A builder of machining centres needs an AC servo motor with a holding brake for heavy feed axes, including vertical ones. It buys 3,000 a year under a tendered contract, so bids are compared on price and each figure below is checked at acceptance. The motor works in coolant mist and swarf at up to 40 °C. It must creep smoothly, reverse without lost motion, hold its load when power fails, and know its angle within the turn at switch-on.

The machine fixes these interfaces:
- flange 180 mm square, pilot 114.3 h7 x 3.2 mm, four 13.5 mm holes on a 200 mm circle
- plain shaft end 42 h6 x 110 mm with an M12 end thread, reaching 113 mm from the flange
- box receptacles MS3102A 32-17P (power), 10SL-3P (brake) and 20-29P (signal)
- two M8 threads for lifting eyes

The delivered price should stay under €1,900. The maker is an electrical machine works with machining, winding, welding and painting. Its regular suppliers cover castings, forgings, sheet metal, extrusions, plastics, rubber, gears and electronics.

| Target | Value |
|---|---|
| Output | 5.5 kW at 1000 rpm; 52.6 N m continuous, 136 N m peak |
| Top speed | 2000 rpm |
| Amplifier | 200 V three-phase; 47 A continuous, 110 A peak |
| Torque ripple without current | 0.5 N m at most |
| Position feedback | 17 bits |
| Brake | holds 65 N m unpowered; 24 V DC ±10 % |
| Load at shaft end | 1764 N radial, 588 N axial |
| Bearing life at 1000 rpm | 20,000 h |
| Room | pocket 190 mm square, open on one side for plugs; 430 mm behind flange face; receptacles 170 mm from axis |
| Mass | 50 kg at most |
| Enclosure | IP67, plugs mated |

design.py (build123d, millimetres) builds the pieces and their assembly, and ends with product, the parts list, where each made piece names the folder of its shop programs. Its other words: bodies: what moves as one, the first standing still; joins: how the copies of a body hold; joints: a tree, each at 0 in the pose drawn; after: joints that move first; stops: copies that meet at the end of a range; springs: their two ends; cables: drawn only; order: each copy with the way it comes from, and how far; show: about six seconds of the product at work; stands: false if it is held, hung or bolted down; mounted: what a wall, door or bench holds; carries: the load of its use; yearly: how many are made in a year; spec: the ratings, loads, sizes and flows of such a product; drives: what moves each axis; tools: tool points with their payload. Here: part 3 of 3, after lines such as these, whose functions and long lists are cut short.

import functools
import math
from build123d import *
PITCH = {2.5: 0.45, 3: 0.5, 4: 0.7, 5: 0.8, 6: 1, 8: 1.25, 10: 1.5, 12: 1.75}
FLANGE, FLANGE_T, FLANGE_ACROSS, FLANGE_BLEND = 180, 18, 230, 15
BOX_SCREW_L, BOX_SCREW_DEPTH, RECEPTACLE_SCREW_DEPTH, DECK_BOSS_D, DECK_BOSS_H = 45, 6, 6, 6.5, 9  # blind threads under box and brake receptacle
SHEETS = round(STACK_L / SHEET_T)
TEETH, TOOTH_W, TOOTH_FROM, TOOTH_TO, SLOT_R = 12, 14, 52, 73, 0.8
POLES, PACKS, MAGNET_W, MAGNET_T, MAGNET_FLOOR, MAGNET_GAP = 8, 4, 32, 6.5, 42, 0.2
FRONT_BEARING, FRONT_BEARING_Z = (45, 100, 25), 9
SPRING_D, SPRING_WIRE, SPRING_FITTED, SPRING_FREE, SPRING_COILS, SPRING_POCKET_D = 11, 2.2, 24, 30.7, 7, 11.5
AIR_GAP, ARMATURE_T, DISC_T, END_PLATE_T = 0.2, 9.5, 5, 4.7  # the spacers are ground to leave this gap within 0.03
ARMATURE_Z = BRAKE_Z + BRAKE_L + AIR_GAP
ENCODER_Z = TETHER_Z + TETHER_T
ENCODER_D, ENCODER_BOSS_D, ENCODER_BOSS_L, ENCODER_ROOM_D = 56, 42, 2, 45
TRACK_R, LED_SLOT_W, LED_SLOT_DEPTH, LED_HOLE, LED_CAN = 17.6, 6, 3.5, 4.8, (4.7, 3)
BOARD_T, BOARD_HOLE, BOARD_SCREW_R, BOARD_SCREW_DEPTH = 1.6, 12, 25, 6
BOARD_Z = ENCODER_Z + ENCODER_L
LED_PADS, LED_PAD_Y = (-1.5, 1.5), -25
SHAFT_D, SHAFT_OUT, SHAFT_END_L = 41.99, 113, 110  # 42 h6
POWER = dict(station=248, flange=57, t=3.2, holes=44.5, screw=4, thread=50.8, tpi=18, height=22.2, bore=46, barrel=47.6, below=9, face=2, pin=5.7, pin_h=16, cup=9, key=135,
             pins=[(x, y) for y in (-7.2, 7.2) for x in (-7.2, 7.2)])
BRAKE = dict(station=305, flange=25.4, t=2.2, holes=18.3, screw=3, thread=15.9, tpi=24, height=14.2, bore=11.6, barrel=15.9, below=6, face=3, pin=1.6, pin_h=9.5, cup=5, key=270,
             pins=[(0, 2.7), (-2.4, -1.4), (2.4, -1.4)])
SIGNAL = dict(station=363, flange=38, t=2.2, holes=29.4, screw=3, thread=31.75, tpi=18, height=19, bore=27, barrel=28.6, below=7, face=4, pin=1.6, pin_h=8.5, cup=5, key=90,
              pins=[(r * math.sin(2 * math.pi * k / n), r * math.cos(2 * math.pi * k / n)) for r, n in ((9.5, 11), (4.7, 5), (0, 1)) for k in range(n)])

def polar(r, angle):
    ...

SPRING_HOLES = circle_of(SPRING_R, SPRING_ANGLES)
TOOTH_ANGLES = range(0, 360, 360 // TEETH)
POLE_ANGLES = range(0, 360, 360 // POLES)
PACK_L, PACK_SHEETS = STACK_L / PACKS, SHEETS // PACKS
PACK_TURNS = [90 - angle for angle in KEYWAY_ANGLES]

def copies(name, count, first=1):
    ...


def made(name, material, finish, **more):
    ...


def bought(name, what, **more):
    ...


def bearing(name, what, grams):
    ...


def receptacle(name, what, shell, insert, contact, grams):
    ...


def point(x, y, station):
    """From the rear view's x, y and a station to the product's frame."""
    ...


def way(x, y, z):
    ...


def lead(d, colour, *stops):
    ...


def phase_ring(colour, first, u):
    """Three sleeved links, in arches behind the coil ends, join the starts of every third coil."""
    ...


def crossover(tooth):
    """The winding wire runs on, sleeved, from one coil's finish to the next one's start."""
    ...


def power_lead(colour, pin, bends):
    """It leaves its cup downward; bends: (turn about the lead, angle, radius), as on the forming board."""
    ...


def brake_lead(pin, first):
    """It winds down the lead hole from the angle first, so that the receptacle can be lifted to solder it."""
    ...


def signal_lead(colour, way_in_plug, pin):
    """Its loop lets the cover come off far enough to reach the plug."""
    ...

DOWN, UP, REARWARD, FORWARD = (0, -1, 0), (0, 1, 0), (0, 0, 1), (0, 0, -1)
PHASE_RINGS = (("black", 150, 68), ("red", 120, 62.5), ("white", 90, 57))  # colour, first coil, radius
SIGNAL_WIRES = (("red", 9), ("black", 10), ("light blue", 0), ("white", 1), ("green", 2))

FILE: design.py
# Power: 200 V three-phase from the servo amplifier, 47 A rated and 110 A peak, on contacts A, B and C (size 4, 80 A) and 8 mm2 leads;
#   Contact D is the earth, on a ring lug with its own screw in the frame.
# Brake: 24 V, 1 A from the cabinet's brake relay, on two contacts of the middle receptacle; without current it holds.
# Encoder: 5 V, 0.15 A from the amplifier, with the RS-485 pair PS and /PS and the frame ground, to the board's keyed plug;
#   the board makes 3.3 V, and its sensor regulates the LED's current, 30 mA at most.
# Fuses, contactor and stop button belong to the cabinet: they cut the amplifier and drop the brake.
# The phase leads are brazed to their rings before the resin is cast. Box and gaskets go on over them and over the earth lead, whose lug is already screwed down;
#   all four have 25 mm of slack, so the receptacle is soldered, or changed, with its cups standing above the box.
CABLES = [
    power_lead("green", 0, ((18, 24, 15.5), (11, 68, 15.5), (31, 60, 15.5), (6, 41, 15.5), (28, 73, 15.5), (-3, 71, 16), (-117, 62, 16.5))),  # to the earth lug
    power_lead("black", 1, ((-41, 33, 21.5), (94, 57, 15.5), (123, 28, 17.5), (49, 57, 16.5), (29, 46, 17.5), (-2, 46, 24), (-123, 81, 15.5))),  # to the coil at 60 degrees
    power_lead("red", 2, ((-162, 30, 21), (150, 16, 15.5), (43, 61, 15.5), (24, 43, 15.5), (57, 60, 15.5), (77, 53, 19), (5, 45, 22))),  # at 120
    power_lead("white", 3, ((26, 23, 43.5), (-94, 80, 15.5), (-46, 44, 15.5), (-66, 72, 16), (-9, 61, 15.5), (27, 61, 15.5), (119, 31, 15.5))),  # at 90
    *[link for ring in PHASE_RINGS for link in phase_ring(*ring)],
    *[crossover(tooth) for tooth in TOOTH_ANGLES],
    brake_lead(1, 25), brake_lead(2, 95),
    *[signal_lead(colour, k, pin) for k, (colour, pin) in enumerate(SIGNAL_WIRES)],
    *[lead(0.9, colour, (x * 0.85, -TRACK_R - 0.25, ENCODER_Z + 2, DOWN), (x, -ENCODER_D / 2, ENCODER_Z + 2, DOWN), (x, -ENCODER_D / 2 - 5, ENCODER_Z + 7, REARWARD),
           (x, -ENCODER_D / 2 - 5, BOARD_Z + 4, REARWARD), (x, -ENCODER_D / 2 - 1, BOARD_Z + 8, UP), (x, LED_PAD_Y, BOARD_Z + 4, FORWARD), (x, LED_PAD_Y, BOARD_Z + BOARD_T, FORWARD))
      for x, colour in zip(LED_PADS, ("orange", "green"))],
]

STATOR_SHEETS, ROTOR_SHEETS = copies("Stator lamination", SHEETS), copies("Rotor lamination", SHEETS)
ROTOR_PACKS = [ROTOR_SHEETS[k * PACK_SHEETS:(k + 1) * PACK_SHEETS] for k in range(PACKS)]
MAGNETS = copies("Magnet", POLES * PACKS)
FROM_FRONT, FROM_REAR, FROM_ABOVE = [0, -1, 0], [0, 1, 0], [0, 0, 1]


def put(names, side=None, travel=40, **more):
    step = {"put": [names] if isinstance(names, str) else names, **more}
    return {**step, "from": side, "travel": travel} if side else step


def stacked(sheets):
    """On a mandrel, where they are pressed and baked into one pack."""
    return [put(sheets[0]), *[put(sheet, FROM_REAR, 5) for sheet in sheets[1:]]]


def rings(name, k=1):
    return [f"{name} inner ring-{k}", f"{name} outer ring-{k}"]


def whole(name, size):
    return [f"{name} receptacle-1", f"{name} insert-1", *copies(f"{name} contact", len(size["pins"]))]


BLACK = "#141416 paint"
YELLOW_ZINC = "#bcab7e paint"
# Screws with thread lock, and the piece that each goes into
THREAD_LOCKED = [
    (["Centre bolt-1"], "Shaft-1"), (copies("Box screw", 4), "Frame-1"), (copies("Keeper screw", 4), "Front bracket-1"),
    (copies("Brake screw", 4) + copies("Block screw", 4) + copies("Brake cover screw", 4), "Rear bracket-1"), (copies("End plate screw", 4), "Brake body-1"),
    (copies("Tether screw", 3) + copies("Board screw", 4), "Encoder body-1"), (copies("Tether screw", 2, 4) + copies("Encoder cover screw", 4), "Brake cover-1"),
    (copies("Receptacle screw", 4), "Brake block-1"), (copies("Receptacle screw", 4, 5), "Encoder cover-1"),
]
product = {
    "name": "AC servo motor 5.5 kW with holding brake",
    "yearly": 3000,
    "pieces": {
        **made("Frame", "aluminium 6063-T6", BLACK),
        **made("Front bracket", "aluminium A356", BLACK),
        **made("Rear bracket", "aluminium A356", BLACK),
        **made("Brake cover", "aluminium A356", BLACK),
        **made("Encoder cover", "aluminium A380", BLACK),
        **made("Power box", "aluminium A380", BLACK),
        **made("Brake block", "aluminium A380", BLACK),
        **made("Nameplate", "PET", "#c9c8bd plastic"),
        **made("Nameplate film", "PET", "clear"),
        **{k: v for name in ("Cover", "Box", "Power", "Block", "Brake", "Signal") for k, v in made(f"{name} gasket", "rubber NBR", "black rubber").items()},
        **made("Stator lamination", "electrical steel M400-50A", "steel"),
        **made("Rotor lamination", "electrical steel M400-50A", "steel"),
        **made("Slot liner", "PPSU", "#efe6c8 plastic"),
        **made("Slot wedge", "PPSU", "#efe6c8 plastic"),
        **made("End insulator", "PPS-GF40", "#e8e2d0 plastic"),
        **made("Lead bush", "PPS-GF40", "#e8e2d0 plastic"),
        **made("Shaft", "steel C45", "steel"),
        **made("Balance ring", "aluminium 6061-T6", "aluminium"),
        **made("Bearing keeper", "structural steel S355", "zinc steel"),
        **made("Brake body", "mild steel S235", "zinc steel"),
        **made("Brake spring", "spring steel", "blackened steel"),

        **made("Spacer", "free-cutting steel 11SMnPb30", "blackened steel"),
        **made("Armature", "mild steel S235", "blackened steel"),
        **made("End plate", "mild steel S235", "blackened steel"),
        **made("Brake hub", "steel C45", "blackened steel"),
        **made("Tether", "stainless spring steel 301", "stainless steel"),
        **made("Encoder body", "aluminium 6061-T6", "black anodised aluminium"),
        **made("Encoder hub", "stainless steel 303", "stainless steel"),
        **made("Encoder board", "FR4", "green plastic"),
        # Wire and tape are bought on reels and wound in place, and the resin is poured; each is drawn as its envelope
        **bought("Stator coil", "enamelled copper winding wire 1.18 mm, inverter grade, class 200, coil of 72 turns, 200 V 7 A", material="copper", finish="copper", grams=305),
        **bought("Winding resin", "filled epoxy casting resin, class F, 1 W/m K", material="epoxy", finish="#7a3b22 plastic", grams=720),
        **bought("Retaining band", "glass fibre and epoxy banding tape, wound 0.5 thick", material="glass fibre", finish="#c8b878 plastic", grams=55),
        **bought("Magnet", "NdFeB N38SH loaf magnet 32 x 6.5 x 44.8, top R48.5", material="NdFeB", finish="nickel", grams=60),
        **bought("Brake coil", "potted magnet coil 24 V DC 24 W", material="copper", finish="copper", grams=500),
        **bought("Friction disc", "asbestos-free holding brake friction disc 110 x 5 ground, static friction 0.35 at least, spline m2 z24", material="friction lining", finish="#6b5136 plastic", grams=85),
        **bearing("Front bearing", "ball bearing 6309-2RS C3, 45 x 100 x 25", 830),
        **bearing("Rear bearing", "ball bearing 6307-2RS C3, 35 x 80 x 21", 460),
        **bearing("Encoder bearing", "BEARING 6802", 7),
        **bought("Oil seal", "radial shaft seal DIN 3760 A 45 x 65 x 8 NBR", material="rubber NBR", finish="black rubber", grams=20),
        **bought("Dust seal", "radial shaft seal DIN 3760 A 15 x 24 x 5 NBR", material="rubber NBR", finish="black rubber", grams=3),
        **bought("Front O-ring", "ORING 160x2"), **bought("Rear O-ring", "ORING 163x2"), **bought("Cover O-ring", "ORING 132x2"), **bought("Bearing O-ring", "ORING 79x2"),
        **bought("Front circlip", "circlip DIN 471 45 x 1.75", material="spring steel", finish="blackened steel", flexible=True),
        **bought("Hub circlip", "circlip DIN 471 30 x 1.5", material="spring steel", finish="blackened steel", flexible=True),
        **bought("Wave washer", "bearing preload wave washer 79 x 71 x 0.8, four waves, 4 high when free", material="spring steel", finish="blackened steel", flexible=True),
        **bought("Encoder wave washer", "bearing preload wave washer 23.6 x 20.6 x 0.2, three waves, 2.5 high when free", material="spring steel", finish="blackened steel", flexible=True),
        **bought("Hub key", "parallel key DIN 6885 A 8 x 7 x 22", material="steel C45", finish="steel"),
        **bought("Core key", "parallel key DIN 6885 A 8 x 7 x 80", material="steel C45", finish="steel"),
        **bought("Board dowel", "ISO2338 2x8"),
        **bought("Spring washer", "spring lock washer DIN 7980 M10", material="spring steel", finish="steel"),
        **bought("Earth washer", "spring lock washer DIN 7980 M5", material="spring steel", finish="zinc steel"),
        **bought("Code disc", "absolute glass code disc 42 x 18 x 1 for iC-LNB, ten Gray code tracks and 1024 sine periods", material="glass", finish="clear", grams=2.8),
        **bought("Encoder LED", "point source infrared LED 850 nm in TO-46, 1.5 V 0.05 W, 125 C grade", material="steel", finish="nickel", grams=0.3),
        **bought("Collimator", "moulded glass aspheric collimating lens D8, f 7", material="glass", finish="clear", grams=0.3),
        **bought("Encoder socket", "Molex CLIK-Mate 502443-0570 board socket, 5 ways, 3 A, 105 C", material="PA6", finish="#efe9d8 plastic", grams=0.8),
        **bought("Encoder plug", "Molex CLIK-Mate 502439-0500 keyed plug, 5 ways, 3 A, 105 C", material="PA6", finish="white plastic", grams=0.4),
        **bought("Earth lug", "earth ring terminal R8-5", material="copper", finish="tin", grams=3),
        **receptacle("Power", "receptacle connector MS3102A32-17P, 4 pins, 80 A 500 V", "#5c6150 paint", "#3f302c plastic", "#4a4a48 paint", (55, 25, 8)),
        **receptacle("Brake", "receptacle connector MS3102A10SL-3P, 3 pins, 13 A", "#3c3e3a paint", "black plastic", "silver", (6, 1.5, 0.5)),
        **receptacle("Signal", "receptacle connector MS3102A20-29P, 17 pins, 13 A", "#4c524a paint", "black plastic", "silver", (20, 8, 0.5)),
        **bought("Front bolt", "ISO4762 M10x30", finish="blackened steel"), **bought("Rear bolt", "ISO4762 M10x65", finish="blackened steel"),
        **bought("End bolt", "ISO4017 M12x25"), **bought("Keeper screw", "ISO4762 M5x16"), **bought("Brake screw", "ISO4762 M6x40"),
        **bought("End plate screw", "ISO10642 M5x30"), **bought("Centre bolt", "ISO4762 M4x16"),
        **bought("Brake cover screw", "ISO4762 M4x16", finish="blackened steel"), **bought("Encoder cover screw", "ISO4762 M4x10", finish="blackened steel"),
        **bought("Tether screw", "ISO7045 M3x6"), **bought("Board screw", "ISO7045 M2.5x6"), **bought("Earth screw", "ISO7045 M5x10"),
        **bought("Box screw", "pan head screw JIS B 1111 M4 x 45", material="steel", finish=YELLOW_ZINC, threads=[{"male": True, "d": 4, "pitch": PITCH[4], "from": [0, 0, 0], "to": [0, 0, -BOX_SCREW_L]}]),
        **bought("Block screw", "ISO7045 M3x25", finish=YELLOW_ZINC), **bought("Receptacle screw", "ISO7045 M3x8", finish=YELLOW_ZINC),
    },
    "bodies": {
        "stator": ["Frame-1"],  # the encoder's body floats on its tether, and each bearing's balls are drawn with its outer ring
        # The friction disc also slides a tenth along its spline
        "rotor": ["Shaft-1", "End bolt-1", *copies("Balance ring", 2), *copies("Core key", 2), *ROTOR_SHEETS, *MAGNETS, "Retaining band-1", "Front bearing inner ring-1", "Front circlip-1",
                  "Rear bearing inner ring-1", "Brake hub-1", "Hub key-1", "Hub circlip-1", "Friction disc-1", "Encoder hub-1", *copies("Encoder bearing inner ring", 2),
                  "Code disc-1", "Centre bolt-1"],
        "armature": ["Armature-1"],
    },
    "joins": [
        *[[sheet, "Frame-1", "press"] for sheet in STATOR_SHEETS],
        [STATOR_SHEETS[0], "Frame-1", "glue"], ["Winding resin-1", "Frame-1", "glue"],  # the film joins every sheet to the frame; the first is named
        *[[sheet, "Shaft-1", "press"] for sheet in ROTOR_SHEETS],
        *[[ring, "Shaft-1", "press"] for ring in (*copies("Balance ring", 2), "Front bearing inner ring-1", "Rear bearing inner ring-1")],
        *[[a, b, "glue"] for pack in (STATOR_SHEETS, *ROTOR_PACKS) for a, b in zip(pack, pack[1:])],  # by their baked bonding varnish
        # Magnets, band, liners, insulators and resin are bonded along all that they touch; one piece is named for each
        *[[m, ROTOR_PACKS[k // POLES][PACK_SHEETS // 2], "glue"] for k, m in enumerate(MAGNETS)],
        *[["Retaining band-1", under, "glue"] for under in ("Magnet-1", *copies("Balance ring", 2))],
        *[[piece, STATOR_SHEETS[0], "glue"] for piece in (*copies("Slot liner", TEETH), "Winding resin-1")],
        *[[piece, "Winding resin-1", "glue"] for piece in (*copies("Slot wedge", TEETH), *copies("Stator coil", TEETH))],
        *[[f"End insulator-{k + 1}", STATOR_SHEETS[-(k // TEETH)], "glue"] for k in range(2 * TEETH)],
        *[[f"Stator coil-{k % TEETH + 1}", f"End insulator-{k + 1}", "tie"] for k in range(2 * TEETH)],
        ["Oil seal-1", "Front bracket-1", "press"], ["Dust seal-1", "Brake cover-1", "press"],  # their rubber rims are 0.3 larger when free
        ["Brake coil-1", "Brake body-1", "glue"],
        *[[f"Encoder bearing inner ring-{k}", "Encoder hub-1", "glue"] for k in (1, 2)],
        *[[f"Encoder bearing outer ring-{k}", "Encoder body-1", "glue"] for k in (1, 2)],
        *[[screw, piece, "glue"] for screws, piece in THREAD_LOCKED for screw in screws],
        ["Code disc-1", "Encoder hub-1", "glue"], ["Encoder LED-1", "Encoder body-1", "glue"], ["Collimator-1", "Encoder body-1", "glue"],
        *[[dowel, "Encoder body-1", "press"] for dowel in copies("Board dowel", 2)],
        ["Encoder socket-1", "Encoder board-1", "solder"], ["Lead bush-1", "Frame-1", "glue"], ["Nameplate-1", "Frame-1", "glue"], ["Nameplate film-1", "Nameplate-1", "glue"],
        ["Encoder plug-1", "Encoder socket-1", "press"],  # held by its contacts and its latch
    ],
    "joints": [
        {"name": "shaft", "type": "hinge", "on": "stator", "moves": "rotor", "at": point(0, 0, FRONT_BEARING_Z), "axis": FROM_FRONT, "after": {"brake": AIR_GAP}},
        {"name": "brake", "type": "slide", "on": "stator", "moves": "armature", "at": point(0, 0, ARMATURE_Z), "axis": FROM_FRONT, "range": [0, AIR_GAP]},
    ],
    "stops": [{"joint": "brake", "at": 0, "between": ["Armature-1", "Friction disc-1"]}, {"joint": "brake", "at": AIR_GAP, "between": ["Armature-1", "Brake body-1"]}],
    "springs": [{"copy": f"Brake spring-{k + 1}", "from": ["stator", point(*p, ARMATURE_Z - SPRING_FITTED)], "to": ["armature", point(*p, ARMATURE_Z)]} for k, p in enumerate(SPRING_HOLES)],
    "drives": [{"joint": "shaft", "by": ["Stator coil-1", "Magnet-1"], "rated": 52.6, "peak": 136, "speed": 12000, "brake": True}],
    "tools": [{"on": "Shaft-1", "at": point(0, 0, -SHAFT_OUT), "payload_kg": 180}],  # no weight is carried: this is the permitted radial load of 1764 N
    "cables": CABLES,
    "order": [
        put("Frame-1"),
        {"group": "wound stator", "steps": [
            *stacked(STATOR_SHEETS), put(copies("Slot liner", TEETH), FROM_REAR, 200),
            put(copies("End insulator", TEETH), FROM_FRONT), put(copies("End insulator", TEETH, TEETH + 1), FROM_REAR),
            put(copies("Stator coil", TEETH), in_place="wound"), put(copies("Slot wedge", TEETH), FROM_FRONT, 210)]},
        put("@wound stator", FROM_REAR, 260), put("Winding resin-1", in_place="poured"), put("Lead bush-1", FROM_ABOVE, 20),
        put("Box gasket-1", FROM_ABOVE), put("Earth lug-1", FROM_ABOVE), put("Earth washer-1", FROM_ABOVE), put("Earth screw-1", FROM_ABOVE), put("Power box-1", FROM_ABOVE),
        put("Power gasket-1", FROM_ABOVE), put(whole("Power", POWER), FROM_ABOVE), put(copies("Box screw", 4), FROM_ABOVE, 70),
        {"group": "rotor", "steps": [
            put("Shaft-1"), put("Balance ring-1", FROM_REAR, 310), put(copies("Core key", 2), FROM_ABOVE, 15),
            *[step for k, pack in enumerate(ROTOR_PACKS, 1) for step in ({"group": f"pack {k}", "steps": stacked(pack)}, put(f"@pack {k}", FROM_REAR, 300))],
            put("Balance ring-2", FROM_REAR, 120),
            *[put(m, way(*polar(1, PACK_TURNS[k // POLES] + POLE_ANGLES[k % POLES]), 0), 20) for k, m in enumerate(MAGNETS)],
            put("Retaining band-1", in_place="wound"), put(rings("Rear bearing"), FROM_REAR, 110), put("Hub key-1", FROM_ABOVE, 15),
            {"group": "front end", "steps": [
                put("Front bracket-1"), put("Front O-ring-1", FROM_REAR, 20), put(rings("Front bearing"), FROM_REAR), put("Bearing keeper-1", FROM_REAR),
                put(copies("Keeper screw", 4), FROM_REAR, 25)]},
            put("@front end", FROM_FRONT, 160), put("Front circlip-1", FROM_FRONT, 130)]},  # a sleeve through the seal's seat presses on the inner ring
        put("@rotor", FROM_FRONT, 340), put(copies("Spring washer", 4, 5), FROM_FRONT), put(copies("Front bolt", 4), FROM_FRONT, 50), put("Oil seal-1", FROM_FRONT, 130),
        {"group": "rear end", "steps": [put("Rear bracket-1"), put("Wave washer-1", FROM_FRONT), put("Bearing O-ring-1", FROM_FRONT, 20), put("Rear O-ring-1", FROM_FRONT, 50)]},
        put("@rear end", FROM_REAR, 110), put(copies("Spring washer", 4), FROM_REAR), put(copies("Rear bolt", 4), FROM_REAR, 80),
        {"group": "brake unit", "steps": [  # closed on the bench, with its disc centred on a splined mandrel
            put("Brake body-1"), put("Brake coil-1", FROM_REAR), put(copies("Brake spring", len(SPRING_HOLES)), FROM_REAR), put("Armature-1", FROM_REAR),
            put(copies("Spacer", 4), FROM_REAR), put("Friction disc-1", FROM_REAR), put("End plate-1", FROM_REAR), put(copies("End plate screw", 4), FROM_REAR)]},
        put("@brake unit", FROM_REAR, 80), put(copies("Brake screw", 4), FROM_REAR, 70), put("Brake hub-1", FROM_REAR, 60), put("Hub circlip-1", FROM_REAR),
        {"group": "sealed cover", "steps": [put("Brake cover-1"), put("Dust seal-1", FROM_FRONT, 15), put("Cover O-ring-1", FROM_FRONT, 15)]},
        put("@sealed cover", FROM_REAR), put(copies("Brake cover screw", 4), FROM_REAR),
        {"group": "encoder", "steps": [
            put("Encoder body-1"), put(copies("Board dowel", 2), FROM_REAR, 10), put("Collimator-1", FROM_REAR, 15), put("Encoder LED-1", FROM_FRONT, 20),
            put(rings("Encoder bearing", 1), FROM_REAR, 20), put("Encoder wave washer-1", FROM_REAR, 20), put(rings("Encoder bearing", 2), FROM_REAR, 20),
            put("Encoder hub-1", FROM_REAR, 20), put("Code disc-1", FROM_REAR, 20),
            {"group": "board", "steps": [put("Encoder board-1"), put("Encoder socket-1", FROM_REAR, 10)]},
            put("@board", FROM_REAR, 20), put(copies("Board screw", 4), FROM_REAR, 15), put("Tether-1", FROM_FRONT, 10), put(copies("Tether screw", 3), FROM_FRONT, 15)]},
        put("@encoder", FROM_REAR), put("Centre bolt-1", FROM_REAR), put(copies("Tether screw", 2, 4), FROM_REAR), put("Encoder plug-1", FROM_REAR, 15),
        put("Cover gasket-1", FROM_REAR), put("Encoder cover-1", FROM_REAR, 60), put(copies("Encoder cover screw", 4), FROM_REAR, 60),
        put("Signal gasket-1", FROM_ABOVE), put(whole("Signal", SIGNAL), FROM_ABOVE), put(copies("Receptacle screw", 4, 5), FROM_ABOVE),
        put("Block gasket-1", FROM_ABOVE), put("Brake block-1", FROM_ABOVE), put(copies("Block screw", 4), FROM_ABOVE),
        put("Brake gasket-1", FROM_ABOVE), put(whole("Brake", BRAKE), FROM_ABOVE), put(copies("Receptacle screw", 4), FROM_ABOVE),
        put("Nameplate-1", FROM_ABOVE), put("Nameplate film-1", FROM_ABOVE), put("End bolt-1", FROM_FRONT),
    ],
    "show": [
        {"move": {"brake": AIR_GAP}, "seconds": 0.4},
        {"move": {"shaft": 720}, "seconds": 2.4}, {"move": {"shaft": 630}, "seconds": 0.7}, {"move": {"shaft": 540}, "seconds": 0.7}, {"move": {"shaft": 0}, "seconds": 1.6},
        {"move": {"brake": 0}, "seconds": 0.4},
    ],
    "stands": False,
    "mounted": ["Front bracket-1"],
    "carries": [{"on": ["Shaft-1"], "newtons": 1764}],
    "spec": {
        "size": [505.5, FLANGE, 243], "grams": 45000, "volts": 200, "watts": 5500, "ip": 67,  # with its three plugs mated
        "mates": [["Front bracket-1", "PCD 200"], ["Frame-1", "M8"]],
        "loads": [{"joint": "shaft", "newton_metres": 136}, {"on": "Shaft-1", "newtons": 1764, "way": [0, 0, -1], "at": point(0, 0, -SHAFT_OUT)},
                  {"on": "Shaft-1", "newtons": 588, "way": FROM_REAR, "at": point(0, 0, -SHAFT_OUT)}],
    },
}
